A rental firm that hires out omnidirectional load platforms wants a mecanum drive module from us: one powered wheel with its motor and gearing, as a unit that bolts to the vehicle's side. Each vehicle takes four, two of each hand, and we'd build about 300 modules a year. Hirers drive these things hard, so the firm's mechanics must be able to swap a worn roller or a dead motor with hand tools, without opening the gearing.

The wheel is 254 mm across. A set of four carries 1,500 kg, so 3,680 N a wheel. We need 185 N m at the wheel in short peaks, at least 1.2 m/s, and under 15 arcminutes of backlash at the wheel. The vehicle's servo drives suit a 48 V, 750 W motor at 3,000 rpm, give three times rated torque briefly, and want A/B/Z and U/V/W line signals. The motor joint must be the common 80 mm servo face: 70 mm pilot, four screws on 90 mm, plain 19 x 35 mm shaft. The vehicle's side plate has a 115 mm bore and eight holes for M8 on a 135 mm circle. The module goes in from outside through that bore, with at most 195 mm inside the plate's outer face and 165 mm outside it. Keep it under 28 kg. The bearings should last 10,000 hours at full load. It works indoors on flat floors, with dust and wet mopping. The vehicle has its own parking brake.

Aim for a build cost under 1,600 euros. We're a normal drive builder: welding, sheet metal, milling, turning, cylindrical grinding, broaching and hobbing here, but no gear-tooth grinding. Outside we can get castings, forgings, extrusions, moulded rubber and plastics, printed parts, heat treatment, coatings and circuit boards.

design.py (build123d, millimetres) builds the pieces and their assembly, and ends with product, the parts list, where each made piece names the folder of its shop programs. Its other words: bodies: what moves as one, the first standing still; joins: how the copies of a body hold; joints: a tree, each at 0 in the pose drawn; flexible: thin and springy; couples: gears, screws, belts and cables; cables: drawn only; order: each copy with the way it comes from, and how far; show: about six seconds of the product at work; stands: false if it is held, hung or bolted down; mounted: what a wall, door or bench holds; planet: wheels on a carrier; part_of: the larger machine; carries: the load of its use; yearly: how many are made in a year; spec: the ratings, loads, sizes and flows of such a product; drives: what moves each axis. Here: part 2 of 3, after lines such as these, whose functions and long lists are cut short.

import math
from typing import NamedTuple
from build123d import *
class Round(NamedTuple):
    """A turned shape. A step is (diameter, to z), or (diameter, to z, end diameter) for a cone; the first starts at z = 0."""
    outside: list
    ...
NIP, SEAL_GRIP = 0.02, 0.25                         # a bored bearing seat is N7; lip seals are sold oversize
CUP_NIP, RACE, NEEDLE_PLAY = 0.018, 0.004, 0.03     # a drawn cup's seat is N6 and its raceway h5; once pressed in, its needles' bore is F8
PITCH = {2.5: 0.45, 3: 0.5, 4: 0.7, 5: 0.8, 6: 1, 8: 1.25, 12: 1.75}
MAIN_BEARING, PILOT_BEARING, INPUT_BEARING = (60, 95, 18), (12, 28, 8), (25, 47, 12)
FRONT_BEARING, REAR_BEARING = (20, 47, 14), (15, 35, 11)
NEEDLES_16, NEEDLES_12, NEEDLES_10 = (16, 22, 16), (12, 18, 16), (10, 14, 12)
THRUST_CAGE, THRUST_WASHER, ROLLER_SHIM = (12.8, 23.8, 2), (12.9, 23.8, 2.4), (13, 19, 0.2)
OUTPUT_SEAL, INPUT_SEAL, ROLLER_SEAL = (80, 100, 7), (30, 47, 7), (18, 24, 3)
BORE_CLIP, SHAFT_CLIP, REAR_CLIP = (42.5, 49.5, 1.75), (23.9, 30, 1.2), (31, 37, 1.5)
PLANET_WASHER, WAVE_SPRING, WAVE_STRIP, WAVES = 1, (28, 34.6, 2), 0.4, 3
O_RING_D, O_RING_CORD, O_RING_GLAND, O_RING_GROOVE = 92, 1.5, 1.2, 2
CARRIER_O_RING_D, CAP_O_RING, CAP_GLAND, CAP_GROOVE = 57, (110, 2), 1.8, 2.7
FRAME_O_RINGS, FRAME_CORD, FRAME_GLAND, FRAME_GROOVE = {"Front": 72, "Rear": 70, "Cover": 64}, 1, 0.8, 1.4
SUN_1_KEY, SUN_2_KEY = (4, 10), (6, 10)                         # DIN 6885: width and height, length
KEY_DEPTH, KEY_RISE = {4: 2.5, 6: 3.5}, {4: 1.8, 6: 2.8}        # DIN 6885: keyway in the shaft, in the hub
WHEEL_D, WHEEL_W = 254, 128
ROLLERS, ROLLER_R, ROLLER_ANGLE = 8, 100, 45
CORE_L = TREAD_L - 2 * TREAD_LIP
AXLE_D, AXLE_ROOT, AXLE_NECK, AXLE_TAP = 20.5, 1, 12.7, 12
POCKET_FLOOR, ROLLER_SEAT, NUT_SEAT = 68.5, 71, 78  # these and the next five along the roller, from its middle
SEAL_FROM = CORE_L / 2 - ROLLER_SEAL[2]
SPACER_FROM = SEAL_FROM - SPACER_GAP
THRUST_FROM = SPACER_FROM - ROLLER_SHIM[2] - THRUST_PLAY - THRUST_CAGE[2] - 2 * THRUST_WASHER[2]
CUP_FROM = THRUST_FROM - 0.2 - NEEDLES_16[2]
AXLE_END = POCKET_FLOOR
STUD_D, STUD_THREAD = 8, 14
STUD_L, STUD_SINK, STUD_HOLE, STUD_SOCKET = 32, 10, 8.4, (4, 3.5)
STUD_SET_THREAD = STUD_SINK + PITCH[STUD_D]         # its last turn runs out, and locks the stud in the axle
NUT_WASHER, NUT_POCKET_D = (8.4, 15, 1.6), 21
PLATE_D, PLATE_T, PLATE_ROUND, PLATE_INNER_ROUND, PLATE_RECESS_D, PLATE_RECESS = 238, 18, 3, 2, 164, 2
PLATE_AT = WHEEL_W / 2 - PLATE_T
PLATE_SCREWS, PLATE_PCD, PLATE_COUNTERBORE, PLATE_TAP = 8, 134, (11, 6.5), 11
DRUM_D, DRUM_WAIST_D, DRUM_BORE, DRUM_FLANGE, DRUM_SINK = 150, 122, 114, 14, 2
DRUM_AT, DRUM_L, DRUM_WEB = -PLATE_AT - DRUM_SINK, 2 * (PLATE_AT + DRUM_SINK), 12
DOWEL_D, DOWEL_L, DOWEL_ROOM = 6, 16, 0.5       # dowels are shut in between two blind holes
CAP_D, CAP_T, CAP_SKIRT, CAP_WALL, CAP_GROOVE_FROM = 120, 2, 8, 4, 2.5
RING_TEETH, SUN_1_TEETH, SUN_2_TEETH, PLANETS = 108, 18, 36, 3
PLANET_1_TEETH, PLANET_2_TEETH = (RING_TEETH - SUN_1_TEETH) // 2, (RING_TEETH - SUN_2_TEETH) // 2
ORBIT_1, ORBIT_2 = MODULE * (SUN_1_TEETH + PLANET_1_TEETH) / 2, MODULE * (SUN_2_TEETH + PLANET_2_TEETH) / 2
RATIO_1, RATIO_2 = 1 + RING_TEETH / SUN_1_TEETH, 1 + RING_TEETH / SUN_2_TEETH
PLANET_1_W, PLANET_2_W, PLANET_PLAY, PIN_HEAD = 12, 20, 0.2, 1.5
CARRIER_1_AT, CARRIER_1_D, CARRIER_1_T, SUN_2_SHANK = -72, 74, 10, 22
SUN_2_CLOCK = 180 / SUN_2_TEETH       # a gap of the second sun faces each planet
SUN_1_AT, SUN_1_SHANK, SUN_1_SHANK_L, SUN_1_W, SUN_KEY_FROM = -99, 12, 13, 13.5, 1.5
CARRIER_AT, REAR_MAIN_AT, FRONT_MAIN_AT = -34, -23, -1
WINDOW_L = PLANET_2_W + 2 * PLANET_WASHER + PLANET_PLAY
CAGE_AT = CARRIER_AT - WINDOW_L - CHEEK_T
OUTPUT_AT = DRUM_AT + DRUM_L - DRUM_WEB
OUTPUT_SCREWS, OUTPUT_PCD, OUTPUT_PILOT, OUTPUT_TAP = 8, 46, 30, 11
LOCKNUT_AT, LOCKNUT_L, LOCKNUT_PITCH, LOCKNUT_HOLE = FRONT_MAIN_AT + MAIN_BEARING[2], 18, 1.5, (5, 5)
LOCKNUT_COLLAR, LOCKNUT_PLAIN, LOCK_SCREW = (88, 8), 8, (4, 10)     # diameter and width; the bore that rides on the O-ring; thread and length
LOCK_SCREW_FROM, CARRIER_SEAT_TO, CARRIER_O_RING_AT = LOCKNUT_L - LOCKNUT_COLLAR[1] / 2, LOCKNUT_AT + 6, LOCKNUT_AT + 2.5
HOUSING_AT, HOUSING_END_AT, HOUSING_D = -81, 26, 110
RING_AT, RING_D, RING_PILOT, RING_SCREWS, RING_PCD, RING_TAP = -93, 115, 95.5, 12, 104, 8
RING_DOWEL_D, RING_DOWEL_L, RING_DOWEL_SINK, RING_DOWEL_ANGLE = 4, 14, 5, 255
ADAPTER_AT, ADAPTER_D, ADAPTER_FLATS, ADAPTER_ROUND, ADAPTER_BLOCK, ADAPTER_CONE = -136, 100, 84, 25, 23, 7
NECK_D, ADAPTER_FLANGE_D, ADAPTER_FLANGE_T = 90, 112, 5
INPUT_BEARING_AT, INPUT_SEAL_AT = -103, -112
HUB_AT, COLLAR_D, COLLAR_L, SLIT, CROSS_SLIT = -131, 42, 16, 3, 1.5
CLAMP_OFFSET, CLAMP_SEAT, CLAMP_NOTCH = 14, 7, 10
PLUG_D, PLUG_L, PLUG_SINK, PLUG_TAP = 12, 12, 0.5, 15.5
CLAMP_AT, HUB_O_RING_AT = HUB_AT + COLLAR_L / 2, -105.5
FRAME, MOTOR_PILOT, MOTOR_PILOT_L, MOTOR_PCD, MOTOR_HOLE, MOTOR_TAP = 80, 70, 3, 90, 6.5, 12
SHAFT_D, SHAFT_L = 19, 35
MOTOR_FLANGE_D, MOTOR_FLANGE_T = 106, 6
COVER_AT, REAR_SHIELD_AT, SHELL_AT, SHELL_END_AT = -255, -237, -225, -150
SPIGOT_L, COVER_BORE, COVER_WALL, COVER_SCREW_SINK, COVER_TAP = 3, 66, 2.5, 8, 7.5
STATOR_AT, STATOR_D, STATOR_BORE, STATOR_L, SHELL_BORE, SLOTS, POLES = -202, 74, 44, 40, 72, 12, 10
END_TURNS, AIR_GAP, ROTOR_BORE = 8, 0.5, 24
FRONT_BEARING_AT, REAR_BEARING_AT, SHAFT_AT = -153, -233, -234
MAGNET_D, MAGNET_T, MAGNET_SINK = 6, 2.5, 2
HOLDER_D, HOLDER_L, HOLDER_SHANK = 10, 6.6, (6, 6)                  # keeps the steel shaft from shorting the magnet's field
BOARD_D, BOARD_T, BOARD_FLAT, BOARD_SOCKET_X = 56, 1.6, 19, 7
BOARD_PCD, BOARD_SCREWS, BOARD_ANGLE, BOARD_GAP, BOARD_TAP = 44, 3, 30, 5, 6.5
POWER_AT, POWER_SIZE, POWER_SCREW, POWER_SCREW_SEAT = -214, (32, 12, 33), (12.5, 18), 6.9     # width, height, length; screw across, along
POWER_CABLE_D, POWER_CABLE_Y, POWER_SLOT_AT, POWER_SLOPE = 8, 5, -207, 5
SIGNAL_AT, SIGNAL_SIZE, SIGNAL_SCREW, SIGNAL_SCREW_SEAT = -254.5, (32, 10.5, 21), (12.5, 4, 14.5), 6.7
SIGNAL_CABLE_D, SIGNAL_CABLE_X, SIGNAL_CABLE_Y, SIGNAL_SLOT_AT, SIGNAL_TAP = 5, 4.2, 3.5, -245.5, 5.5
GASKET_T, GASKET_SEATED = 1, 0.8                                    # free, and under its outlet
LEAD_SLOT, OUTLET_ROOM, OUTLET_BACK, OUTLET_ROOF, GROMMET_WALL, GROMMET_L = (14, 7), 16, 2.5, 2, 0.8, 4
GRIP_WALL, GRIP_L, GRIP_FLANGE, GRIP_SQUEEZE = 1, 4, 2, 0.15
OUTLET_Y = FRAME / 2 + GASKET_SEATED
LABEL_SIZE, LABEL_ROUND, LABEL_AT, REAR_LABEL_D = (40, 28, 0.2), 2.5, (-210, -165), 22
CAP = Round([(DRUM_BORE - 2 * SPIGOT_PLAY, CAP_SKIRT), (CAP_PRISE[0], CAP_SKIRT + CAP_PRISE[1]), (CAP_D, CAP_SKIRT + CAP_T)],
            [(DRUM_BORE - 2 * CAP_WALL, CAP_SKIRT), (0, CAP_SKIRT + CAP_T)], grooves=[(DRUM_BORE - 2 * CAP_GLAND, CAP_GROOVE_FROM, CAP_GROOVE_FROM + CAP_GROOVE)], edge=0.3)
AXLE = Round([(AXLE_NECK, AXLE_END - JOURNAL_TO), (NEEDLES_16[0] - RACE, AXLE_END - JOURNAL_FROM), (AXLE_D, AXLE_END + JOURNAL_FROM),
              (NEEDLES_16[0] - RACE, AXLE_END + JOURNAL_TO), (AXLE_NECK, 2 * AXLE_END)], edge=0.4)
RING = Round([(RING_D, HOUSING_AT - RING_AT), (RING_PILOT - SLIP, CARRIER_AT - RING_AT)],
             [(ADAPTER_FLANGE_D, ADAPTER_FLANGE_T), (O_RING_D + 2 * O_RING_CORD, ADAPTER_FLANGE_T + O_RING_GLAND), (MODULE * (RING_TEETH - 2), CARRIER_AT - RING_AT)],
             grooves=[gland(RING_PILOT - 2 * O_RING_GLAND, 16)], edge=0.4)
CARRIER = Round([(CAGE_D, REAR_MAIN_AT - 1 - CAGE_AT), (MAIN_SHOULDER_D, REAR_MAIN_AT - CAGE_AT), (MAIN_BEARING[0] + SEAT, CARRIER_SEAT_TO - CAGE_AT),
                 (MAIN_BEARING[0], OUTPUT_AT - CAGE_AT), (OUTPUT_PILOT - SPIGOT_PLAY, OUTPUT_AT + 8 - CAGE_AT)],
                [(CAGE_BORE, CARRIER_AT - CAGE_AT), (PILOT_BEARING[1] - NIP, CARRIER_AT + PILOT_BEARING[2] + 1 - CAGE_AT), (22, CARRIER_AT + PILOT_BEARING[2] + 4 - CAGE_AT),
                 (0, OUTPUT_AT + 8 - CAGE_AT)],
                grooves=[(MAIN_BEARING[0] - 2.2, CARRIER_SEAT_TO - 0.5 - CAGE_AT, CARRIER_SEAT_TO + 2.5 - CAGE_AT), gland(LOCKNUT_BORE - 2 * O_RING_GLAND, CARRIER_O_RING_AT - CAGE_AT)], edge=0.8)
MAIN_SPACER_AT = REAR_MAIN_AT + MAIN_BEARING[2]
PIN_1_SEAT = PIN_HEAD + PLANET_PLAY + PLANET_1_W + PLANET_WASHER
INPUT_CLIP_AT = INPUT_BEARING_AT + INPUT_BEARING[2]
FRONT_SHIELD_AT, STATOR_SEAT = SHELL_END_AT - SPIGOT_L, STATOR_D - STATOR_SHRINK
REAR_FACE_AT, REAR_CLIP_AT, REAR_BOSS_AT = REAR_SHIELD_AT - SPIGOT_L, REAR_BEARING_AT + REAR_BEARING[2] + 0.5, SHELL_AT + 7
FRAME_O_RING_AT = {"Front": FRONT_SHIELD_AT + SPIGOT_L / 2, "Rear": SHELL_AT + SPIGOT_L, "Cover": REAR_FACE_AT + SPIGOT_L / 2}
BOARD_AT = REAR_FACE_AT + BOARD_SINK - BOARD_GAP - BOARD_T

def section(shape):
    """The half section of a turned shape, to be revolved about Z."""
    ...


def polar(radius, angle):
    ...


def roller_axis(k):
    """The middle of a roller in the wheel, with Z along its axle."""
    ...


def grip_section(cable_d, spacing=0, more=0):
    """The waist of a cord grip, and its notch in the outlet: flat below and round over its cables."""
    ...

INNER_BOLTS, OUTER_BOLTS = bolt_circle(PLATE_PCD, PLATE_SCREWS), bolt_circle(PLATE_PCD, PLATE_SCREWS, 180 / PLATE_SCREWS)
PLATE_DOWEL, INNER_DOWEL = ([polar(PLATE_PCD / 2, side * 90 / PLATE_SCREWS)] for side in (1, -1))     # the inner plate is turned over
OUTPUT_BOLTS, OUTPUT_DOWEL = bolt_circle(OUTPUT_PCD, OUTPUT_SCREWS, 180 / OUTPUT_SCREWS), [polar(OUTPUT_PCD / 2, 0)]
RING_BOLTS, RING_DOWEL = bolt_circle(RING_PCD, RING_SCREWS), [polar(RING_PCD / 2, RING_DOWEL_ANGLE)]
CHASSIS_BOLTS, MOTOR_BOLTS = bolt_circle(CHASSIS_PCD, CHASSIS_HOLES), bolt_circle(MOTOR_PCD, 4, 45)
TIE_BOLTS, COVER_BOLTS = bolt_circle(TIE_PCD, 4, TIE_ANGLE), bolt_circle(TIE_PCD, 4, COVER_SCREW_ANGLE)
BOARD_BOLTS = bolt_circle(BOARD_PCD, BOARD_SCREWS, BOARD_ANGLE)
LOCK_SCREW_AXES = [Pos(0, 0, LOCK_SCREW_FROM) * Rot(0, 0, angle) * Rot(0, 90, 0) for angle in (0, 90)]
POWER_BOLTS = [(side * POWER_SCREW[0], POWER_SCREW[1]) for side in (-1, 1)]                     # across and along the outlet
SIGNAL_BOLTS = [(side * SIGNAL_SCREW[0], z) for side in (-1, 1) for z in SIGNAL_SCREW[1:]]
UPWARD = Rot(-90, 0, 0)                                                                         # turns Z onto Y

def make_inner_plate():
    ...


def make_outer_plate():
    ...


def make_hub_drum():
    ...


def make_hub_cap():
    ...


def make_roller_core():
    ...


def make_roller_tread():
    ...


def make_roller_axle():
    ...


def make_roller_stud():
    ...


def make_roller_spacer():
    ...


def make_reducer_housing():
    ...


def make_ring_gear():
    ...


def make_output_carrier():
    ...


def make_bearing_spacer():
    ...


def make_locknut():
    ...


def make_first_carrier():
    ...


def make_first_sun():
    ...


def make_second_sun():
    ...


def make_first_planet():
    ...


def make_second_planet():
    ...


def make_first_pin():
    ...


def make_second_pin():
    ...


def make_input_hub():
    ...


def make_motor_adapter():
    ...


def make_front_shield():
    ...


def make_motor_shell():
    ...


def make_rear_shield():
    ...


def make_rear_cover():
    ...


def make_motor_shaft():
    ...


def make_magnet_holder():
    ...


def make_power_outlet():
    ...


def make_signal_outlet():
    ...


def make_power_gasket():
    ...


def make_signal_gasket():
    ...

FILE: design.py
def make_encoder_board():
    with BuildPart() as board:
        with BuildSketch():
            Circle(BOARD_D / 2)
            with Locations((0, BOARD_FLAT)):
                Rectangle(BOARD_D, BOARD_D, align=(Align.CENTER, Align.MIN), mode=Mode.SUBTRACT)
            with Locations(BOARD_BOLTS):
                Circle(3.2 / 2, mode=Mode.SUBTRACT)
        extrude(amount=BOARD_T)
    return board.part


def make_rating_label():
    with BuildPart() as label:
        with BuildSketch():
            RectangleRounded(*LABEL_SIZE[:2], LABEL_ROUND)
        extrude(amount=LABEL_SIZE[2])
    return label.part


def make_rear_label():
    with BuildPart() as label:
        with BuildSketch():
            Circle(REAR_LABEL_D / 2)
        extrude(amount=LABEL_SIZE[2])
    return label.part


# ---- Bought parts
def stator_slots():
    with BuildSketch() as slots:
        with PolarLocations(0, SLOTS):
            Polygon((24, -3.4), (32.5, -5.6), (32.5, 5.6), (24, 3.4), align=None)
    return slots.sketch


def make_stator_core():
    with BuildPart() as core:
        with BuildSketch():
            Circle(STATOR_D / 2)
            Circle(STATOR_BORE / 2, mode=Mode.SUBTRACT)
            add(stator_slots(), mode=Mode.SUBTRACT)
            with PolarLocations(STATOR_BORE / 2, SLOTS):
                Rectangle(5, 2, mode=Mode.SUBTRACT)
        extrude(amount=STATOR_L)
    return core.part


def make_stator_winding():
    with BuildPart() as winding:
        extrude(stator_slots(), STATOR_L)
        with BuildSketch(Plane.XZ):
            with Locations((28.5, -END_TURNS / 2), (28.5, STATOR_L + END_TURNS / 2)):
                RectangleRounded(11, END_TURNS, 2)
        revolve(axis=Axis.Z)
    return winding.part


def make_magnet_rotor():
    with BuildPart() as rotor:
        with BuildSketch():
            Circle(STATOR_BORE / 2 - AIR_GAP)
            Circle(ROTOR_BORE / 2, mode=Mode.SUBTRACT)
            with PolarLocations(STATOR_BORE / 2, POLES):
                Rectangle(7, 1.5, mode=Mode.SUBTRACT)
        extrude(amount=STATOR_L)
    return rotor.part


def make_ring(bore, outside, width, edge=0):
    with BuildPart() as ring:
        revolve(section(Round([(outside, width)], [(bore, width)], edge=edge)), Axis.Z)
    return ring.part


def make_inner_ring(bore, outside, width):
    return make_ring(bore, bore + 0.32 * (outside - bore), width, 0.3)


def make_outer_ring(bore, outside, width):
    return make_ring(bore + 0.32 * (outside - bore) + 0.6, outside, width, 0.3)


def make_needle_bearing(bore, outside, width):
    return make_ring(bore + NEEDLE_PLAY, outside, width, 0.3)


def make_lip_seal(bore, outside, width):
    """The open side is at z = 0."""
    r, R = bore / 2, (outside + SEAL_GRIP) / 2
    with BuildPart() as seal:
        with BuildSketch(Plane.XZ):
            Polygon((R - 0.4, 0), (R, 0.8), (R, width - 0.4), (R - 0.4, width), (r + 1, width), (r + 1, width / 2), (r - 0.2, 2), (r + 1, 1), (r + 2.6, 1),
                    (r + 2.6, width - 2), (R - 2, width - 2), (R - 2, 0), align=None)
        revolve(axis=Axis.Z)
    return seal.part


def make_roller_seal(bore, outside, width):
    """A sealing ring for needle bearings; its lip points up, against the dirt."""
    r, R = bore / 2, (outside + SEAL_GRIP) / 2
    with BuildPart() as seal:
        with BuildSketch(Plane.XZ):
            Polygon((r + 0.6, 0), (R - 0.4, 0), (R, 0.6), (R, width), (R - 1.2, width), (R - 1.2, 1), (r + 1.2, 1), (r + 0.5, width - 0.3), (r - 0.15, width - 0.6), align=None)
        revolve(axis=Axis.Z)
    return seal.part


def make_circlip(bore, outside, width):
    with BuildPart() as clip:
        with BuildSketch():
            Circle(outside / 2)
            Circle(bore / 2, mode=Mode.SUBTRACT)
            Rectangle(outside, bore / 5, align=(Align.MIN, Align.CENTER), mode=Mode.SUBTRACT)
        extrude(amount=width)
    return clip.part


def make_o_ring(bore, cord=O_RING_CORD):
    with BuildPart() as ring:
        Torus((bore + cord) / 2, cord / 2)
    return ring.part


def make_wave_spring(bore, outside, gap, press=0.15):
    """A gapped ring of strip, with its crests drawn into the faces that it presses on."""
    rise = (gap - WAVE_STRIP) / 2 + press
    with BuildPart() as spring:
        for angle in range(10, 351, 10):
            with BuildSketch(Plane.XZ.rotated((0, 0, angle))):
                with Locations(((bore + outside) / 4, gap / 2 + rise * math.sin(math.radians(WAVES * angle)))):
                    Rectangle((outside - bore) / 2, WAVE_STRIP)
        loft()
    return spring.part


def make_key(width, length):
    """It stands on x = 0 and runs along Z from 0."""
    with BuildPart() as key:
        with BuildSketch(Plane.YZ):
            with Locations((0, length / 2)):
                SlotOverall(length, width, rotation=90)
        extrude(amount=width)
    return key.part


def make_pin(d, length, edge=0.6):
    with BuildPart() as pin:
        revolve(section(Round([(d, length)], edge=edge)), Axis.Z)
    return pin.part


def make_cap_screw(d, length):
    head, socket = {3: (5.5, 2.5), 4: (7, 3), 5: (8.5, 4), 6: (10, 5)}[d]
    with BuildPart() as screw:
        Cylinder(head / 2, d, align=(Align.CENTER, Align.CENTER, Align.MIN))
        Cylinder(d / 2, length, align=(Align.CENTER, Align.CENTER, Align.MAX))
        ends = screw.edges().filter_by(GeomType.CIRCLE).sort_by(Axis.Z)
        chamfer([ends[0], ends[-1]], d / 10)
        with BuildSketch(Plane.XY.offset(d)):
            RegularPolygon(socket / 2, 6, major_radius=False)
        extrude(amount=-0.55 * d, mode=Mode.SUBTRACT)
    return screw.part


def make_set_screw(d, length):
    """Its tip is at the origin."""
    with BuildPart() as screw:
        revolve(section(Round([(0.6 * d, 0.4 * d), (d, length)], edge=d / 10)), Axis.Z)
        with BuildSketch(Plane.XY.offset(length)):
            RegularPolygon(d / 4, 6, major_radius=False)
        extrude(amount=-0.6 * d, mode=Mode.SUBTRACT)
    return screw.part


def make_pan_screw(d, length):
    head, height = {2.5: (5, 2.1), 3: (5.6, 2.4)}[d]
    with BuildPart() as screw:
        Cylinder(head / 2, height, align=(Align.CENTER, Align.CENTER, Align.MIN))
        fillet(screw.edges().sort_by(Axis.Z)[-1], height / 2)
        Cylinder(d / 2, length, align=(Align.CENTER, Align.CENTER, Align.MAX))
        with BuildSketch(Plane.XY.offset(height)):
            Rectangle(d, d / 4)
            Rectangle(d / 4, d)
        extrude(amount=-height / 2, mode=Mode.SUBTRACT)
    return screw.part


def make_axle_nut():
    with BuildPart() as nut:
        with BuildSketch(Plane.XZ):
            Polygon((4, 0), (6.5, 0), (7.6, 0.8), (7.6, 6), (6.5, 6.8), (6.1, 6.8), (6.1, 8.3), (5.2, 9.2), (4, 9.2), align=None)
        revolve(axis=Axis.Z)
        with BuildSketch():
            RegularPolygon(13 / 2, 6, major_radius=False)
        extrude(amount=9.2, mode=Mode.INTERSECT)
    return nut.part


def make_access_plug():
    """Its top face is at the origin."""
    with BuildPart() as plug:
        Cylinder(PLUG_D / 2, PLUG_L, align=(Align.CENTER, Align.CENTER, Align.MAX))
        chamfer(plug.edges().filter_by(GeomType.CIRCLE), 0.6)
        with BuildSketch():
            RegularPolygon(PLUG_D / 4, 6, major_radius=False)
        extrude(amount=-0.4 * PLUG_D, mode=Mode.SUBTRACT)
    return plug.part


def make_cord_grip(outlet, cable_d, spacing, nose):
    """A rubber block, moulded onto the sheath. The outlet squeezes its waist onto the gasket, and its flange takes a pull behind the outlet's wall.
    The noses stand out from z = 0."""
    cables = [(x, cable_d / 2 + GRIP_WALL) for x in sorted({-spacing / 2, spacing / 2})]
    with BuildPart() as grip:
        extrude(grip_section(cable_d, spacing, GRIP_SQUEEZE), -GRIP_L)
        with BuildSketch(Plane.XY.offset(-GRIP_L)):
            Rectangle(OUTLET_ROOM - 0.6, outlet[1] - OUTLET_ROOF - 0.3, align=(Align.CENTER, Align.MIN))
        extrude(amount=-GRIP_FLANGE)
        with Locations(cables):
            Cone(cable_d / 2 + GRIP_WALL - 0.2, cable_d / 2 + 0.4, nose, align=(Align.CENTER, Align.CENTER, Align.MIN))
            Hole(cable_d / 2)
    return grip.part


def make_lead_grommet():
    with BuildPart() as grommet:
        with BuildSketch():
            SlotOverall(*(size + 0.2 for size in LEAD_SLOT))
        extrude(amount=-GROMMET_L)
        with BuildSketch():
            SlotOverall(*(size + 1.4 for size in LEAD_SLOT))
        extrude(amount=GROMMET_WALL)
        with BuildSketch():
            SlotOverall(*(size - 2 * GROMMET_WALL for size in LEAD_SLOT))
        extrude(amount=GROMMET_L, both=True, mode=Mode.SUBTRACT)
    return grommet.part


def make_cable_plug(d, length, pins):
    """A round plug with a keyed shroud; the cable enters at z = 0."""
    with BuildPart() as plug:
        revolve(section(Round([(0.55 * d, 0.2 * length, 0.8 * d), (0.8 * d, 0.6 * length), (d, 0.85 * length), (0.75 * d, length)],
                              [(0, 0.85 * length), (0.6 * d, length)])), Axis.Z)
        with Locations((0, 0, 0.85 * length)):
            with PolarLocations(0.18 * d, pins):
                Cylinder(0.4 * d / 2 / pins + 0.2, 0.12 * length, align=(Align.CENTER, Align.CENTER, Align.MIN))
            with Locations((0.35 * d, 0, 0)):
                Box(0.2 * d, 0.12 * d, length, align=(Align.CENTER, Align.CENTER, Align.MIN), mode=Mode.SUBTRACT)
    return plug.part


# ---- Places in the product: the module's Z runs along +x, its Y points up
AXIS = Location(Plane(origin=(0, 0, WHEEL_D / 2), x_dir=(0, 1, 0), z_dir=(1, 0, 0)))
OVER = Rot(180, 0, 0)
SPRING_WASHER_4, SPRING_WASHER_5, SPRING_WASHER_6 = (4.1, 7.6, 0.9), (5.1, 8.8, 1.6), (6.1, 9.9, 1.6)
POWER_PLUG, SIGNAL_PLUG, PLUG_X = (24, 52), (15, 44), 92
PLUG_AT = {"power": -159, "encoder": -192, "commutation": -212}


def at(z, x=0, y=0):
    return AXIS * Pos(x, y, z)


def spot(x, y, z):
    return [z, x, WHEEL_D / 2 + y]


def way(x, y, z):
    return [z, x, y]


ROLLER_PLACES = [AXIS * roller_axis(k) for k in range(ROLLERS)]
ROLLER_ENDS = [place * end for place in ROLLER_PLACES for end in (Pos(), OVER)]
PIN_1_PLACES = [at(CARRIER_1_AT) * Rot(0, 0, 360 * k / PLANETS) * Pos(ORBIT_1, 0, 0) for k in range(PLANETS)]
PIN_2_PLACES = [at(CARRIER_AT) * Rot(0, 0, 360 * k / PLANETS) * Pos(ORBIT_2, 0, 0) for k in range(PLANETS)]

if __name__ == "__main__":
    tread, core, axle, stud = make_roller_tread(), make_roller_core(), make_roller_axle(), make_roller_stud()
    spacer, nut, nut_washer = make_roller_spacer(), make_axle_nut(), make_ring(*NUT_WASHER)
    thrust_washer, thrust_cage, roller_seal = make_ring(*THRUST_WASHER), make_ring(*THRUST_CAGE), make_roller_seal(*ROLLER_SEAL)
    roller_shim = make_ring(*ROLLER_SHIM)
    needles_16, needles_12, needles_10 = make_needle_bearing(*NEEDLES_16), make_needle_bearing(*NEEDLES_12), make_needle_bearing(*NEEDLES_10)
    main_inner, main_outer, o_ring, dowel = make_inner_ring(*MAIN_BEARING), make_outer_ring(*MAIN_BEARING), make_o_ring(O_RING_D), make_pin(DOWEL_D, DOWEL_L)
    planet_1, planet_2, pin_1, pin_2 = make_first_planet(), make_second_planet(), make_first_pin(), make_second_pin()
    washer_1, washer_2 = make_ring(10.1, 24, PLANET_WASHER), make_ring(12.1, 26, PLANET_WASHER)
    m6x25, m6x20, m5x20, m5x16, m4x100, m3x16 = (make_cap_screw(*size) for size in ((6, 25), (6, 20), (5, 20), (5, 16), (4, 100), (3, 16)))
    m3x12, m2_5x12 = make_pan_screw(3, 12), make_pan_screw(2.5, 12)
    ring_washer, tie_washer, board_spacer, label = make_ring(*SPRING_WASHER_5), make_ring(*SPRING_WASHER_4), make_ring(3.2, 6, BOARD_GAP), make_rating_label()
    grommet, plate_washer, lock_screw = make_lead_grommet(), make_ring(*SPRING_WASHER_6), make_set_screw(*LOCK_SCREW)
    assembly = Compound(children=[
        at(HOUSING_AT) * make_reducer_housing(),  # Reducer housing-1
        at(-PLATE_AT) * OVER * make_inner_plate(),  # Inner plate-1
        at(PLATE_AT) * make_outer_plate(),  # Outer plate-1
        at(DRUM_AT) * make_hub_drum(),  # Hub drum-1
        at(WHEEL_W / 2 - CAP.length) * make_hub_cap(),  # Hub cap-1
        at(WHEEL_W / 2 - CAP.length + CAP_GROOVE_FROM + CAP_GROOVE / 2) * make_o_ring(*CAP_O_RING),  # Cap O-ring-1
        *[at(DRUM_AT + DRUM_FLANGE, *p) * plate_washer for p in INNER_BOLTS],  # Inner plate washer
        *[at(DRUM_AT + DRUM_FLANGE + SPRING_WASHER_6[2], *p) * m6x25 for p in INNER_BOLTS],  # Inner plate screw
        *[at(WHEEL_W / 2 - PLATE_RECESS - PLATE_COUNTERBORE[1], *p) * m6x20 for p in OUTER_BOLTS],  # Outer plate screw
        *[at(z - DOWEL_L / 2, *PLATE_DOWEL[0]) * dowel for z in (DRUM_AT, DRUM_AT + DRUM_L)],  # Wheel dowel
        at(OUTPUT_AT - DOWEL_L / 2, *OUTPUT_DOWEL[0]) * dowel,  # Wheel dowel-3
        *[at(OUTPUT_AT + DRUM_WEB, *p) * m6x20 for p in OUTPUT_BOLTS],  # Hub screw
        *[place * Pos(0, 0, -CORE_L / 2) * tread for place in ROLLER_PLACES],  # Roller tread
        *[place * Pos(0, 0, -CORE_L / 2) * core for place in ROLLER_PLACES],  # Roller core
        *[place * Pos(0, 0, -AXLE_END) * axle for place in ROLLER_PLACES],  # Roller axle
        *[end * Pos(0, 0, AXLE_END - STUD_SINK) * stud for end in ROLLER_ENDS],  # Roller stud
        *[end * Pos(0, 0, CUP_FROM) * needles_16 for end in ROLLER_ENDS],  # Roller bearing
        *[end * Pos(0, 0, s) * thrust_washer for s in (THRUST_FROM, SPACER_FROM - ROLLER_SHIM[2] - THRUST_WASHER[2]) for end in ROLLER_ENDS],  # Thrust washer
        *[end * Pos(0, 0, SPACER_FROM - ROLLER_SHIM[2]) * roller_shim for end in ROLLER_ENDS],  # Roller shim
        *[end * Pos(0, 0, THRUST_FROM + THRUST_WASHER[2]) * thrust_cage for end in ROLLER_ENDS],  # Thrust cage
        *[end * Pos(0, 0, SEAL_FROM) * roller_seal for end in ROLLER_ENDS],  # Roller seal
        *[end * Pos(0, 0, SPACER_FROM) * spacer for end in ROLLER_ENDS],  # Roller spacer
        *[end * Pos(0, 0, NUT_SEAT) * nut_washer for end in ROLLER_ENDS],  # Nut washer
        *[end * Pos(0, 0, NUT_SEAT + NUT_WASHER[2]) * nut for end in ROLLER_ENDS],  # Axle nut
        at(CAGE_AT) * make_output_carrier(),  # Output carrier-1
        at(MAIN_SPACER_AT) * make_bearing_spacer(),  # Bearing spacer-1
        *[at(z) * main_inner for z in (REAR_MAIN_AT, FRONT_MAIN_AT)],  # Main bearing inner
        *[at(z) * main_outer for z in (REAR_MAIN_AT, FRONT_MAIN_AT)],  # Main bearing outer
        at(LOCKNUT_AT) * make_locknut(),  # Locknut-1
        *[at(LOCKNUT_AT) * axis * Pos(0, 0, MAIN_BEARING[0] / 2) * lock_screw for axis in LOCK_SCREW_AXES],  # Lock screw
        at(CARRIER_O_RING_AT) * make_o_ring(CARRIER_O_RING_D),  # Carrier O-ring-1
        at(HOUSING_END_AT - OUTPUT_SEAL[2]) * make_lip_seal(*OUTPUT_SEAL),  # Output seal-1
        at(RING_AT) * make_ring_gear(),  # Ring gear-1

        *[at(RING_AT + z) * o_ring for z in (sum(RING.grooves[0][1:]) / 2, ADAPTER_FLANGE_T + O_RING_GLAND / 2)],  # O-ring
        at(HOUSING_AT + RING_DOWEL_SINK - RING_DOWEL_L, *RING_DOWEL[0]) * make_pin(RING_DOWEL_D, RING_DOWEL_L, 0.4),  # Ring dowel-1
        *[at(RING_AT, *p) * OVER * ring_washer for p in RING_BOLTS],  # Ring washer
        *[at(RING_AT - SPRING_WASHER_5[2], *p) * OVER * m5x20 for p in RING_BOLTS],  # Ring screw
        *[place * Pos(0, 0, CAGE_AT - CARRIER_AT) * pin_2 for place in PIN_2_PLACES],  # Second pin
        *[place * Pos(0, 0, z) * washer_2 for z in (-PLANET_WASHER, -WINDOW_L) for place in PIN_2_PLACES],  # Second planet washer
        *[place * Pos(0, 0, -PLANET_WASHER - PLANET_2_W) * planet_2 for place in PIN_2_PLACES],  # Second planet
        *[place * Pos(0, 0, -PLANET_WASHER - (PLANET_2_W + NEEDLES_12[2]) / 2) * needles_12 for place in PIN_2_PLACES],  # Second planet bearing
        at(CARRIER_AT + 1) * make_inner_ring(*PILOT_BEARING),  # Pilot bearing inner-1
        at(CARRIER_AT + 1) * make_outer_ring(*PILOT_BEARING),  # Pilot bearing outer-1
        at(CARRIER_1_AT) * Rot(0, 0, SUN_2_CLOCK) * make_second_sun(),  # Second sun-1
        at(CARRIER_1_AT + SUN_KEY_FROM, SUN_2_SHANK / 2 - KEY_DEPTH[6]) * make_key(*SUN_2_KEY),  # Second sun key-1
        at(CARRIER_1_AT) * make_first_carrier(),  # First carrier-1
        *[place * Pos(0, 0, -PIN_1_SEAT) * pin_1 for place in PIN_1_PLACES],  # First pin
        *[place * Pos(0, 0, -PLANET_WASHER) * washer_1 for place in PIN_1_PLACES],  # First planet washer
        *[place * Pos(0, 0, -PLANET_WASHER - PLANET_1_W) * planet_1 for place in PIN_1_PLACES],  # First planet
        *[place * Pos(0, 0, -PLANET_WASHER - PLANET_1_W) * needles_10 for place in PIN_1_PLACES],  # First planet bearing
        at(SUN_1_AT) * make_first_sun(),  # First sun-1
        at(SUN_1_AT + SUN_KEY_FROM, SUN_1_SHANK / 2 - KEY_DEPTH[4]) * make_key(*SUN_1_KEY),  # First sun key-1
        at(HUB_AT) * make_input_hub(),  # Input hub-1
        at(HUB_O_RING_AT) * make_o_ring(SHAFT_D),  # Hub O-ring-1
        at(CLAMP_AT, -CLAMP_OFFSET, CLAMP_SEAT) * UPWARD * m5x20,  # Clamp screw-1
        at(INPUT_BEARING_AT) * make_inner_ring(*INPUT_BEARING),  # Input bearing inner-1
        at(INPUT_BEARING_AT) * make_outer_ring(*INPUT_BEARING),  # Input bearing outer-1
        at(INPUT_CLIP_AT) * make_circlip(*SHAFT_CLIP),  # Shaft circlip-1
        at(INPUT_CLIP_AT) * make_circlip(*BORE_CLIP),  # Bore circlip-1
        at(INPUT_SEAL_AT + INPUT_SEAL[2]) * OVER * make_lip_seal(*INPUT_SEAL),  # Input seal-1
        at(ADAPTER_AT) * make_motor_adapter(),  # Motor adapter-1
        at(CLAMP_AT, -CLAMP_OFFSET, ADAPTER_FLATS / 2 - PLUG_SINK) * UPWARD * make_access_plug(),  # Access plug-1
        *[at(ADAPTER_AT - MOTOR_FLANGE_T, *p) * OVER * ring_washer for p in MOTOR_BOLTS],  # Motor washer
        *[at(ADAPTER_AT - MOTOR_FLANGE_T - SPRING_WASHER_5[2], *p) * OVER * m5x16 for p in MOTOR_BOLTS],  # Motor screw
        at(FRONT_SHIELD_AT) * make_front_shield(),  # Front shield-1
        at(SHELL_AT) * make_motor_shell(),  # Motor shell-1
        at(REAR_FACE_AT) * make_rear_shield(),  # Rear shield-1
        at(COVER_AT) * make_rear_cover(),  # Rear cover-1
        at(FRAME_O_RING_AT["Front"]) * make_o_ring(FRAME_O_RINGS["Front"], FRAME_CORD),  # Front O-ring-1
        at(FRAME_O_RING_AT["Rear"]) * make_o_ring(FRAME_O_RINGS["Rear"], FRAME_CORD),  # Rear O-ring-1
        at(FRAME_O_RING_AT["Cover"]) * make_o_ring(FRAME_O_RINGS["Cover"], FRAME_CORD),  # Cover O-ring-1
        *[at(REAR_SHIELD_AT, *p) * OVER * tie_washer for p in TIE_BOLTS],  # Tie washer
        *[at(REAR_SHIELD_AT - SPRING_WASHER_4[2], *p) * OVER * m4x100 for p in TIE_BOLTS],  # Tie bolt
        *[at(COVER_AT + COVER_SCREW_SINK, *p) * OVER * m3x16 for p in COVER_BOLTS],  # Cover screw
        at(STATOR_AT) * make_stator_core(),  # Stator core-1
        at(STATOR_AT) * make_stator_winding(),  # Stator winding-1
        at(STATOR_AT) * make_magnet_rotor(),  # Magnet rotor-1
        at(SHAFT_AT) * make_motor_shaft(),  # Motor shaft-1
        at(FRONT_BEARING_AT) * make_inner_ring(*FRONT_BEARING),  # Front bearing inner-1
        at(FRONT_BEARING_AT) * make_outer_ring(*FRONT_BEARING),  # Front bearing outer-1
        at(REAR_BEARING_AT) * make_inner_ring(*REAR_BEARING),  # Rear bearing inner-1
        at(REAR_BEARING_AT) * make_outer_ring(*REAR_BEARING),  # Rear bearing outer-1
        at(REAR_BEARING_AT - WAVE_SPRING[2]) * make_wave_spring(*WAVE_SPRING),  # Wave spring-1
        at(REAR_CLIP_AT) * make_circlip(*REAR_CLIP),  # Rear circlip-1
        at(SHAFT_AT - HOLDER_L) * make_magnet_holder(),  # Magnet holder-1
        at(SHAFT_AT - HOLDER_L + MAGNET_SINK - MAGNET_T) * make_pin(MAGNET_D, MAGNET_T, 0),  # Encoder magnet-1
        at(BOARD_AT) * make_encoder_board(),  # Encoder board-1
        *[at(BOARD_AT + BOARD_T, *p) * board_spacer for p in BOARD_BOLTS],  # Board spacer
        *[at(BOARD_AT, *p) * OVER * m3x12 for p in BOARD_BOLTS],  # Board screw
        at(POWER_AT, 0, FRAME / 2 + GASKET_T) * Rot(90, 0, 0) * make_power_gasket(),  # Power gasket-1
        at(POWER_AT, 0, OUTLET_Y) * make_power_outlet(),  # Power outlet-1
        *[at(POWER_AT + z, x, OUTLET_Y + POWER_SCREW_SEAT) * UPWARD * m3x12 for x, z in POWER_BOLTS],  # Power outlet screw
        at(SIGNAL_AT, 0, FRAME / 2 + GASKET_T) * Rot(90, 0, 0) * make_signal_gasket(),  # Signal gasket-1
        at(SIGNAL_AT, 0, OUTLET_Y) * make_signal_outlet(),  # Signal outlet-1
        *[at(SIGNAL_AT + z, x, OUTLET_Y + SIGNAL_SCREW_SEAT) * UPWARD * m2_5x12 for x, z in SIGNAL_BOLTS],  # Signal outlet screw
        *[at(z, 0, FRAME / 2) * UPWARD * grommet for z in (POWER_SLOT_AT, SIGNAL_SLOT_AT)],  # Lead grommet
        at(POWER_AT + POWER_SIZE[2], 0, OUTLET_Y) * make_cord_grip(POWER_SIZE, POWER_CABLE_D, 0, 4),  # Power cord grip-1
        at(SIGNAL_AT + SIGNAL_SIZE[2], 0, OUTLET_Y) * make_cord_grip(SIGNAL_SIZE, SIGNAL_CABLE_D, 2 * SIGNAL_CABLE_X, 1.5),  # Signal cord grip-1
        *[at(z, -FRAME / 2) * Rot(0, -90, 0) * label for z in LABEL_AT],  # Rating label
        at(COVER_AT) * OVER * make_rear_label(),  # Rear label-1
        Pos(PLUG_AT["power"], PLUG_X, POWER_PLUG[0] / 2) * UPWARD * make_cable_plug(*POWER_PLUG, 3),  # Power plug-1
        Pos(PLUG_AT["encoder"], PLUG_X, SIGNAL_PLUG[0] / 2) * UPWARD * make_cable_plug(*SIGNAL_PLUG, 8),  # Encoder plug-1
        Pos(PLUG_AT["commutation"], PLUG_X, SIGNAL_PLUG[0] / 2) * UPWARD * make_cable_plug(*SIGNAL_PLUG, 6),  # Commutation plug-1
    ])


def copies(name, *numbers):
    return [f"{name}-{n}" for n in numbers]


def every(name, count):
    return copies(name, *range(1, count + 1))


def made(name, material, finish):
    return {name: {"folder": name.lower().replace(" ", "_"), "material": material, "finish": finish}}


def bearing(name, bought, grams=0):
    return {f"{name} {ring}": {"bought": bought, **({"finish": "steel", "grams": round(share * grams)} if grams else {})} for ring, share in (("inner", 0.3), ("outer", 0.7))}


def rings(name, n=1):
    return [f"{name} inner-{n}", f"{name} outer-{n}"]


def put(names, direction=None, travel=40, **more):
    names = [names] if isinstance(names, str) else names
    return {"put": names, **({"from": direction, "travel": travel} if direction else {}), **more}


def hinge(name, on, moves, place, **more):
    return {"name": name, "type": "hinge", "on": on, "moves": moves, "at": list(place.position), "axis": list(Plane(place).z_dir), **more}


def cable(d, finish, *points):
    return {"d": d, "finish": finish, "through": [["frame", spot(*p), way(*toward)] for p, toward in points]}


def to_the_floor(z, plug_d):
    """A cable's way down the far side of the motor to its plug."""
    return [((50, -50, z), (0.08, -1, 0)), ((PLUG_X, (plug_d - WHEEL_D) / 2, z), (1, 0, 0))]


ALUMINIUM, PLATE_ALUMINIUM, ALLOY_STEEL, GEAR_STEEL, BEARING_STEEL = "aluminium 6061-T6", "aluminium 7075-T73", "alloy steel 42CrMo4", "case-hardening steel 16MnCr5", "bearing steel 100Cr6"
BLACK, GLOSS_BLACK = "#1c1c1f anodised aluminium", "#111113 paint"
STATOR = "frameless servo motor stator 74 x 44 x 40, 12 slots, 48 V 750 W 20 A, 2.4 N m at 3000 rpm"
OUT, IN, UP, SIDE = [1, 0, 0], [-1, 0, 0], [0, 0, 1], [0, 1, 0]
ROLLER_NUMBERS, PLANET_NUMBERS = range(1, ROLLERS + 1), range(1, PLANETS + 1)
ALONG = {n: list(Plane(ROLLER_PLACES[n - 1]).z_dir) for n in ROLLER_NUMBERS}
BACK = {n: [-v for v in ALONG[n]] for n in ROLLER_NUMBERS}
LOWEST = 3 * ROLLERS // 4 + 1       # the roller on the floor
TOP, LOOP_AT = FRAME / 2, BOARD_AT - 5
POWER_Y, SIGNAL_Y, SPLICE_AT = OUTLET_Y + POWER_CABLE_Y, OUTLET_Y + SIGNAL_CABLE_Y, POWER_AT + POWER_SIZE[2] - GRIP_L - GRIP_FLANGE - 1
ENDS = {n: ((2 * n - 1, ALONG[n]), (2 * n, BACK[n])) for n in ROLLER_NUMBERS}       # the outer and the inner end of each roller

product = {
    "name": "Mecanum wheel drive module, 254 mm, 48 V 750 W",
    "yearly": 300,
    "part_of": "omnidirectional guided vehicle",
    "stands": False,
    "mounted": ["Reducer housing-1"],
    "pieces": {
        **made("Inner plate", PLATE_ALUMINIUM, BLACK),
        **made("Outer plate", PLATE_ALUMINIUM, BLACK),
        **made("Hub drum", ALUMINIUM, BLACK),
        **made("Hub cap", ALUMINIUM, "aluminium"),
        **made("Roller tread", "TPU", "#e6c000 plastic"),
        **made("Roller core", "steel C45", "blackened steel"),
        "Roller axle": {**made("Roller axle", GEAR_STEEL, "steel")["Roller axle"],
                        "threads": [{"male": False, "d": STUD_D, "pitch": PITCH[STUD_D], "from": [0, 0, a], "to": [0, 0, b]} for a, b in ((0, AXLE_TAP), (AXLE.length, AXLE.length - AXLE_TAP))]},
        "Roller stud": {**made("Roller stud", ALLOY_STEEL, "blackened steel")["Roller stud"],
                        "threads": [{"male": True, "d": STUD_D, "pitch": PITCH[STUD_D], "from": [0, 0, a], "to": [0, 0, b]} for a, b in ((0, STUD_SET_THREAD), (STUD_L, STUD_L - STUD_THREAD))]},
        **made("Roller spacer", "stainless steel 420", "stainless steel"),
        **made("Reducer housing", ALLOY_STEEL, "blackened steel"),
        **made("Ring gear", ALLOY_STEEL, "steel"),
        "Output carrier": {**made("Output carrier", ALLOY_STEEL, "steel")["Output carrier"],
                           "threads": [{"male": True, "d": MAIN_BEARING[0], "pitch": LOCKNUT_PITCH, "from": [0, 0, OUTPUT_AT - CAGE_AT], "to": [0, 0, CARRIER.grooves[0][2]]}]},
        **made("Bearing spacer", "steel C45", "steel"),
        "Locknut": {**made("Locknut", "steel C45", "steel")["Locknut"],
                    "threads": [{"male": False, "d": MAIN_BEARING[0], "pitch": LOCKNUT_PITCH, "from": [0, 0, LOCKNUT_PLAIN], "to": [0, 0, LOCKNUT_L]}]},
        **made("First carrier", ALLOY_STEEL, "steel"),
        **made("First sun", GEAR_STEEL, "steel"),
        **made("Second sun", GEAR_STEEL, "steel"),
        **made("First planet", GEAR_STEEL, "steel"),
        **made("Second planet", GEAR_STEEL, "steel"),
        **made("First pin", BEARING_STEEL, "steel"),
        **made("Second pin", BEARING_STEEL, "steel"),
        **made("Input hub", ALLOY_STEEL, "steel"),
        **made("Motor adapter", ALUMINIUM, GLOSS_BLACK),
        **made("Front shield", ALUMINIUM, GLOSS_BLACK),
        **made("Motor shell", "aluminium 6063-T6", GLOSS_BLACK),
        **made("Rear shield", ALUMINIUM, GLOSS_BLACK),
        **made("Rear cover", ALUMINIUM, GLOSS_BLACK),
        **made("Motor shaft", ALLOY_STEEL, "steel"),
        **made("Magnet holder", "brass C360", "brass"),
        **made("Power outlet", "PA12", "black plastic"),
        **made("Signal outlet", "PA12", "black plastic"),
        **made("Power gasket", "rubber NBR", "black rubber"),
        **made("Signal gasket", "rubber NBR", "black rubber"),
        **made("Encoder board", "FR4", "green plastic"),
        **made("Rating label", "PET", "#d0d3d8 plastic"),
        **made("Rear label", "PET", "#d0d3d8 plastic"),
        "Stator core": {"bought": STATOR, "material": "electrical steel M270-35A", "finish": "dark grey steel", "grams": 560},
        "Stator winding": {"bought": STATOR, "material": "copper", "finish": "copper", "grams": 380},
        "Magnet rotor": {"bought": "frameless servo motor rotor 43 x 24 x 40, 10 poles, sleeved and balanced", "finish": "steel", "grams": 300},
        **bearing("Main bearing", "angular contact ball bearing 7012 AC, 60 x 95 x 18", grams=410),
        **bearing("Pilot bearing", "BEARING 6001"),
        **bearing("Input bearing", "deep groove ball bearing 6005 C3, 25 x 47 x 12", grams=80),
        **bearing("Front bearing", "deep groove ball bearing 6204-2RS C3, 20 x 47 x 14", grams=106),
        **bearing("Rear bearing", "deep groove ball bearing 6202-2RS C3, 15 x 35 x 11", grams=45),
        "Roller bearing": {"bought": "drawn cup needle roller bearing HK1616, 16 x 22 x 16", "finish": "steel", "grams": 16},
        "Thrust cage": {"bought": "needle roller thrust bearing NTA-815, 12.7 x 23.8 x 2", "finish": "steel", "grams": 3},
        "Thrust washer": {"bought": "hardened thrust washer TRC-815, 12.7 x 23.8 x 2.4", "finish": "steel", "grams": 6},
        "Roller shim": {"bought": "shim ring 13 x 19 x 0.2, from a set of 0.1 to 0.3 in steps of 0.02", "finish": "steel", "grams": 0.2},
        "Roller seal": {"bought": "lip seal for needle bearings G 18 x 24 x 3", "material": "rubber NBR", "finish": "black rubber", "grams": 1.2},
        "Second planet bearing": {"bought": "drawn cup needle roller bearing HK1216-2RS, 12 x 18 x 16", "finish": "steel", "grams": 13},
        "First planet bearing": {"bought": "drawn cup needle roller bearing HK1012, 10 x 14 x 12", "finish": "steel", "grams": 5},
        "First planet washer": {"bought": "hardened thrust washer AS1024", "finish": "steel", "grams": 3},
        "Second planet washer": {"bought": "hardened thrust washer AS1226", "finish": "steel", "grams": 3},
        "Output seal": {"bought": "shaft lip seal form A 80 x 100 x 7", "material": "rubber NBR", "finish": "black rubber", "grams": 32},
        "Input seal": {"bought": "shaft lip seal DIN 3760 A 30 x 47 x 7", "material": "rubber NBR", "finish": "black rubber", "grams": 11},
        "O-ring": {"bought": f"ORING {O_RING_D}x{O_RING_CORD}", "material": "rubber NBR"},
        "Carrier O-ring": {"bought": f"ORING {CARRIER_O_RING_D}x{O_RING_CORD}", "material": "rubber NBR"},
        "Hub O-ring": {"bought": f"ORING {SHAFT_D}x{O_RING_CORD}", "material": "rubber NBR"},
        "Cap O-ring": {"bought": f"ORING {CAP_O_RING[0]}x{CAP_O_RING[1]}", "material": "rubber NBR"},
        **{f"{joint} O-ring": {"bought": f"ORING {bore}x{FRAME_CORD}", "material": "rubber NBR"} for joint, bore in FRAME_O_RINGS.items()},
        "Access plug": {"bought": f"ISO4026 M{PLUG_D}x{PLUG_L}", "finish": "blackened steel"},
        "Lead grommet": {"bought": "oval grommet 14 x 7", "material": "rubber NBR", "finish": "black rubber", "grams": 0.2},
        "Power cord grip": {"bought": "moulded-on strain relief of the 8 mm power lead", "material": "rubber NBR", "finish": "black rubber", "grams": 0.6},
        "Signal cord grip": {"bought": "moulded-on strain relief of the two 5 mm signal leads", "material": "rubber NBR", "finish": "black rubber", "grams": 0.6},
        "Shaft circlip": {"bought": "circlip DIN 471 25 x 1.2", "material": "spring steel", "finish": "blackened steel", "flexible": True, "grams": 2},
        "Bore circlip": {"bought": "circlip DIN 472 47 x 1.75", "material": "spring steel", "finish": "blackened steel", "flexible": True, "grams": 7},
        "Rear circlip": {"bought": "circlip DIN 472 35 x 1.5", "material": "spring steel", "finish": "blackened steel", "flexible": True, "grams": 4},
        "Wave spring": {"bought": "wave spring for a 35 mm bearing, 4 mm free, 90 N at 2 mm", "material": "spring steel", "finish": "blackened steel", "flexible": True, "grams": 1},
        "First sun key": {"bought": "parallel key DIN 6885 A 4 x 4 x 10", "finish": "steel", "grams": 1},
        "Second sun key": {"bought": "parallel key DIN 6885 A 6 x 6 x 10", "finish": "steel", "grams": 3},
        "Encoder magnet": {"bought": f"MAGNET {MAGNET_D}x{MAGNET_T}"},      # N35H, magnetised across its diameter
        "Wheel dowel": {"bought": f"ISO2338 {DOWEL_D}x{DOWEL_L}"},
        "Ring dowel": {"bought": f"ISO2338 {RING_DOWEL_D}x{RING_DOWEL_L}"},
        "Axle nut": {"bought": "ISO7040 M8", "finish": "chrome"},
        "Nut washer": {"bought": "small washer ISO 7092 for M8", "finish": "zinc steel", "grams": 1.5},
        "Inner plate washer": {"bought": "spring washer DIN 7980 for M6", "finish": "blackened steel", "grams": 0.6},
        "Ring washer": {"bought": "spring washer DIN 7980 for M5", "finish": "blackened steel", "grams": 0.4},
        "Motor washer": {"bought": "spring washer DIN 7980 for M5", "finish": "blackened steel", "grams": 0.4},
        "Tie washer": {"bought": "spring washer DIN 127 for M4", "finish": "zinc steel", "grams": 0.2},
        # Every screw is also set in threadlocker, which has no join of its own
        "Lock screw": {"bought": "brass-tipped set screw M4 x 10", "finish": "blackened steel", "grams": 0.7,
                       "threads": [{"male": True, "d": LOCK_SCREW[0], "pitch": PITCH[LOCK_SCREW[0]], "from": [0, 0, LOCK_SCREW[1]], "to": [0, 0, 0.4 * LOCK_SCREW[0]]}]},
        "Inner plate screw": {"bought": "ISO4762 M6x25", "finish": "blackened steel"},
        "Outer plate screw": {"bought": "ISO4762 M6x20", "finish": "blackened steel"},
        "Hub screw": {"bought": "ISO4762 M6x20", "finish": "blackened steel"},
        "Ring screw": {"bought": "ISO4762 M5x20", "finish": "blackened steel"},
        "Clamp screw": {"bought": "ISO4762 M5x20", "finish": "blackened steel"},
        "Motor screw": {"bought": "ISO4762 M5x16", "finish": "blackened steel"},
        "Tie bolt": {"bought": "ISO4762 M4x100", "finish": "zinc steel"},
        "Cover screw": {"bought": "ISO4762 M3x16", "finish": "zinc steel"},
        "Board screw": {"bought": "ISO7045 M3x12"},
        "Board spacer": {"bought": "round spacer 6 x 3.2 x 5", "material": "brass C360", "finish": "brass", "grams": 1},
        "Power outlet screw": {"bought": "ISO7045 M3x12", "finish": "zinc steel"},
        "Signal outlet screw": {"bought": "ISO7045 M2.5x12", "finish": "zinc steel"},
        "Power plug": {"bought": "keyed round power plug, 3 poles, 30 A (60 A peak)", "finish": "black plastic", "grams": 45},
        "Encoder plug": {"bought": "keyed round signal plug, 8 poles", "finish": "black plastic", "grams": 18},
        "Commutation plug": {"bought": "keyed round signal plug, 6 poles", "finish": "black plastic", "grams": 18},
    },
    "bodies": {
        "frame": ["Reducer housing-1"],
        # Thrust cages and the planets' washers float between their two faces, and are listed with one of them
        "wheel": ["Inner plate-1", "Outer plate-1", "Hub drum-1", "Hub cap-1", "Cap O-ring-1", *every("Inner plate washer", PLATE_SCREWS), *every("Inner plate screw", PLATE_SCREWS),
                  *every("Outer plate screw", PLATE_SCREWS), *every("Lock screw", 2), "Carrier O-ring-1", *every("Wheel dowel", 3), *every("Hub screw", OUTPUT_SCREWS),
                  *every("Roller axle", ROLLERS), *every("Roller stud", 2 * ROLLERS), *every("Roller spacer", 2 * ROLLERS), *every("Thrust washer", 4 * ROLLERS)[2 * ROLLERS:], *every("Roller shim", 2 * ROLLERS),
                  *every("Nut washer", 2 * ROLLERS), "Bearing spacer-1",
                  *every("Axle nut", 2 * ROLLERS), "Output carrier-1", *every("Main bearing inner", 2), "Locknut-1", *every("Second pin", PLANETS),
                  *every("Second planet washer", 2 * PLANETS), "Pilot bearing outer-1"],
        "first carrier": ["First carrier-1", "Second sun-1", "Second sun key-1", "Pilot bearing inner-1", *every("First pin", PLANETS), *every("First planet washer", PLANETS)],
        "rotor": ["Motor shaft-1", "Magnet rotor-1", "Front bearing inner-1", "Rear bearing inner-1", "Magnet holder-1", "Encoder magnet-1", "Input hub-1",
                  "Hub O-ring-1", "Clamp screw-1", "Input bearing inner-1", "Shaft circlip-1", "First sun-1", "First sun key-1"],
        **{f"first planet {n}": [f"First planet-{n}", f"First planet bearing-{n}"] for n in PLANET_NUMBERS},
        **{f"second planet {n}": [f"Second planet-{n}", f"Second planet bearing-{n}"] for n in PLANET_NUMBERS},
        **{f"roller {n}": [f"Roller core-{n}", f"Roller tread-{n}", *(f"{name}-{k}" for name in ("Roller bearing", "Thrust washer", "Thrust cage", "Roller seal") for k, _ in ENDS[n])]
           for n in ROLLER_NUMBERS},
    },
    "joins": [
        *[[f"Roller tread-{n}", f"Roller core-{n}", "overmould"] for n in ROLLER_NUMBERS],
        *[[f"{name}-{k}", f"Roller {seat}-{n}", "press"] for name, seat in (("Roller bearing", "core"), ("Roller seal", "core"), ("Roller spacer", "axle"))
          for n in ROLLER_NUMBERS for k, _ in ENDS[n]],
        *[[f"{stage} planet bearing-{n}", f"{stage} planet-{n}", "press"] for stage in ("First", "Second") for n in PLANET_NUMBERS],
        *[[f"{stage} pin-{n}", carrier, "press"] for stage, carrier in (("First", "First carrier-1"), ("Second", "Output carrier-1")) for n in PLANET_NUMBERS],
        # The stator is shrunk into the heated shell, and dowels are m6 in H7, drawn at their nominal size
        *[[name, seat, "press"] for seat, names in {
            "Cap O-ring-1": ["Hub cap-1", "Outer plate-1"],      # squeezed by 10%, it holds the cap by friction
            "Hub drum-1": every("Wheel dowel", 2),
            "Output carrier-1": ["Wheel dowel-3", *every("Main bearing inner", 2), "Pilot bearing outer-1"],
            "Reducer housing-1": [*every("Main bearing outer", 2), "Output seal-1", "Ring dowel-1"],
            "Second sun-1": ["First carrier-1"],
            "Input hub-1": ["First sun-1", "Input bearing inner-1"],
            "Motor adapter-1": ["Input seal-1"],
            "Motor shaft-1": ["Magnet rotor-1", "Front bearing inner-1", "Rear bearing inner-1"],
            "Front shield-1": ["Front bearing outer-1"],
            "Motor shell-1": ["Stator core-1", "Lead grommet-1"],
            "Rear cover-1": ["Lead grommet-2"]}.items() for name in names],
        ["Input hub-1", "Motor shaft-1", "clamp"],
        ["Shaft circlip-1", "Input hub-1", "snap"],
        ["Bore circlip-1", "Motor adapter-1", "snap"],
        ["Rear circlip-1", "Rear shield-1", "snap"],
        ["Magnet holder-1", "Motor shaft-1", "glue"],
        ["Encoder magnet-1", "Magnet holder-1", "glue"],
        ["Rear label-1", "Rear cover-1", "glue"],
        *[[name, "Motor shell-1", "glue"] for name in every("Rating label", 2)],
    ],
    "joints": [
        hinge("wheel", "frame", "wheel", at(0)),
        hinge("first carrier", "wheel", "first carrier", at(CARRIER_AT + 5)),
        hinge("rotor", "frame", "rotor", at(FRONT_BEARING_AT)),
        *[hinge(f"first planet {n}", "first carrier", f"first planet {n}", PIN_1_PLACES[n - 1] * Pos(0, 0, -PIN_1_SEAT / 2)) for n in PLANET_NUMBERS],
        *[hinge(f"second planet {n}", "wheel", f"second planet {n}", PIN_2_PLACES[n - 1] * Pos(0, 0, -WINDOW_L / 2)) for n in PLANET_NUMBERS],
        *[hinge(f"roller {n}", "wheel", f"roller {n}", ROLLER_PLACES[n - 1]) for n in ROLLER_NUMBERS],
    ],
    "couples": [
        *[{"follows": f"second planet {n}", "drive": "wheel", "ratio": -RING_TEETH / PLANET_2_TEETH, "between": [f"Second planet-{n}", "Ring gear-1"], "planet": True} for n in PLANET_NUMBERS],
        *[{"follows": "first carrier", "drive": "wheel", "ratio": RATIO_2 - 1, "between": ["Second sun-1", f"Second planet-{n}"], "planet": True} for n in PLANET_NUMBERS],
        *[{"follows": f"first planet {n}", "drive": "wheel", "ratio": -RATIO_2 * RING_TEETH / PLANET_1_TEETH, "between": [f"First planet-{n}", "Ring gear-1"], "planet": True} for n in PLANET_NUMBERS],
        *[{"follows": "rotor", "drive": "wheel", "ratio": RATIO_1 * RATIO_2, "between": ["First sun-1", f"First planet-{n}"], "planet": True} for n in PLANET_NUMBERS],
    ],
    # 2.4 N m rated and 7.2 N m peak at 3000 rpm, through 28:1 at 93%
    "drives": [{"joint": "wheel", "by": ["Stator core-1", "Magnet rotor-1"], "rated": 62, "peak": 185, "speed": 640, "brake": False}],
    "carries": [{"on": [f"Roller tread-{LOWEST}"], "newtons": 3680, "way": UP}],
    # Supply rails, both from the vehicle's servo drive, behind the vehicle's fuse and the contactor that its stop button drops:
    #   48 V three-phase, 20 A rated and 60 A peak: power plug, 3 x 2.5 mm2 cable, three crimp splices in the power outlet, the winding's leads.
    #   5 V, 0.3 A: encoder plug, 8-core cable, socket J1 of the encoder board; the same cable returns the A, B and Z pairs.
    #   The U, V and W pairs go from socket J2 through the 6-core cable and the commutation plug to the drive. There is no brake and no fan.
    "cables": [
        cable(POWER_CABLE_D, "black rubber", ((0, POWER_Y, SPLICE_AT), (0, 0, 1)), ((0, POWER_Y, POWER_AT + POWER_SIZE[2] + 3), (0, 0, 1)),
              ((22, TOP + 4.5, -159), (1, -0.15, 0.05)), ((44.5, 19, PLUG_AT["power"]), (0.05, -1, 0)), *to_the_floor(PLUG_AT["power"], POWER_PLUG[0])),
        *[cable(2.6, colour, ((x, 32, POWER_SLOT_AT - 0.5), (0, 1, 0)), ((x, 38, POWER_SLOT_AT - 0.5), (0, 1, 0)), ((0.75 * x, POWER_Y, POWER_SLOT_AT + 8), (-0.04 * x, 0, 1)),
                ((0.6 * x, POWER_Y, SPLICE_AT), (0, 0, 1))) for x, colour in ((-4, "red plastic"), (0, "yellow plastic"), (4, "blue plastic"))],
        cable(SIGNAL_CABLE_D, "black rubber", ((-SIGNAL_CABLE_X, SIGNAL_Y, SIGNAL_AT + 14), (0, 0, 1)), ((-SIGNAL_CABLE_X, SIGNAL_Y, SIGNAL_AT + 22), (0, 0, 1)),
              ((4, TOP + 14, -213), (0.65, 0.25, 0.7)), ((27, TOP + 7, -198), (0.75, -0.6, 0.25)), ((44, 16, PLUG_AT["encoder"]), (0.15, -1, 0)), *to_the_floor(PLUG_AT["encoder"], SIGNAL_PLUG[0])),
        cable(SIGNAL_CABLE_D, "black rubber", ((SIGNAL_CABLE_X, SIGNAL_Y, SIGNAL_AT + 14), (0, 0, 1)), ((SIGNAL_CABLE_X, SIGNAL_Y, SIGNAL_AT + 22), (0, 0, 1)),
              ((22, TOP + 5, -215), (1, -0.15, 0.2)), ((44, 20, PLUG_AT["commutation"]), (0.1, -1, 0)), *to_the_floor(PLUG_AT["commutation"], SIGNAL_PLUG[0])),
        # The cores to each socket are drawn as one, with a loop behind the board that lets the cover come off
        *[cable(1, "grey plastic", ((side * BOARD_SOCKET_X, BOARD_FLAT, BOARD_AT + BOARD_T + 1.5), (0, 1, 0)), ((side * 6, 24, LOOP_AT + 4), (0, 0, -1)),
                ((side * 5, 18, LOOP_AT), (0, -1, 0)), ((side * 9, 12, LOOP_AT), (side, 0, 0)), ((side * 13, 18, LOOP_AT), (0, 1, 0)),
                ((side * SIGNAL_CABLE_X, 32, SIGNAL_SLOT_AT), (0, 1, 0)),
                ((side * SIGNAL_CABLE_X, TOP + 0.5, SIGNAL_SLOT_AT), (0, 1, 0)), ((side * SIGNAL_CABLE_X, SIGNAL_Y, SIGNAL_AT + 14), (0, 0, 1))) for side in (-1, 1)],
    ],
    "order": [
        put("Reducer housing-1"),
        put(rings("Main bearing", 1), IN, 80),
        *[{"group": f"{stage.lower()} planet {n}", "steps": [put(f"{stage} planet-{n}"), put(f"{stage} planet bearing-{n}", IN, 25)]} for stage in ("First", "Second") for n in PLANET_NUMBERS],
        {"group": "output stage", "steps": [
            put("Output carrier-1"), put(rings("Pilot bearing"), IN, 40), put("Wheel dowel-3", OUT, 25),
            *[put(name, way(*polar(1, 360 * (n - 1) / PLANETS), 0), 35) for n in PLANET_NUMBERS
              for name in (f"Second planet washer-{n}", f"@second planet {n}", f"Second planet washer-{n + PLANETS}")],
            put(every("Second pin", PLANETS), IN, 40)]},
        put("@output stage", IN, 135),
        put("Bearing spacer-1", OUT, 55),
        put(rings("Main bearing", 2), OUT, 50),
        put("Carrier O-ring-1", OUT, 35),
        put("Output seal-1", OUT, 35),
        put("Locknut-1", OUT, 35),
        put("Lock screw-1", SIDE, 20),
        put("Lock screw-2", UP, 20),
        put("Ring dowel-1", IN, 10),
        {"group": "ring", "steps": [put("Ring gear-1"), put("O-ring-1", OUT, 45)]},
        put("@ring", IN, 50),
        {"group": "first stage", "steps": [
            put("Second sun-1"), put("Second sun key-1", SIDE, 15), put("First carrier-1", IN, 15), put(every("First planet washer", PLANETS), IN, 10),
            *[put(f"@first planet {n}", IN, 10) for n in PLANET_NUMBERS], put(every("First pin", PLANETS), IN, 30)]},
        put("@first stage", IN, 70),
        put("O-ring-2", IN, 15),
        {"group": "first sun", "steps": [put("First sun-1"), put("First sun key-1", SIDE, 10)]},
        {"group": "input hub", "steps": [put("Input hub-1"), put("Hub O-ring-1", IN, 30)]},
        {"group": "input", "steps": [
            put("Motor adapter-1"), put(rings("Input bearing"), OUT, 20), put("Bore circlip-1", OUT, 10), put("Input seal-1", IN, 35), put("@input hub", IN, 55),
            put("Shaft circlip-1", OUT, 10), put("@first sun", OUT, 20)]},
        put("@input", IN, 25),
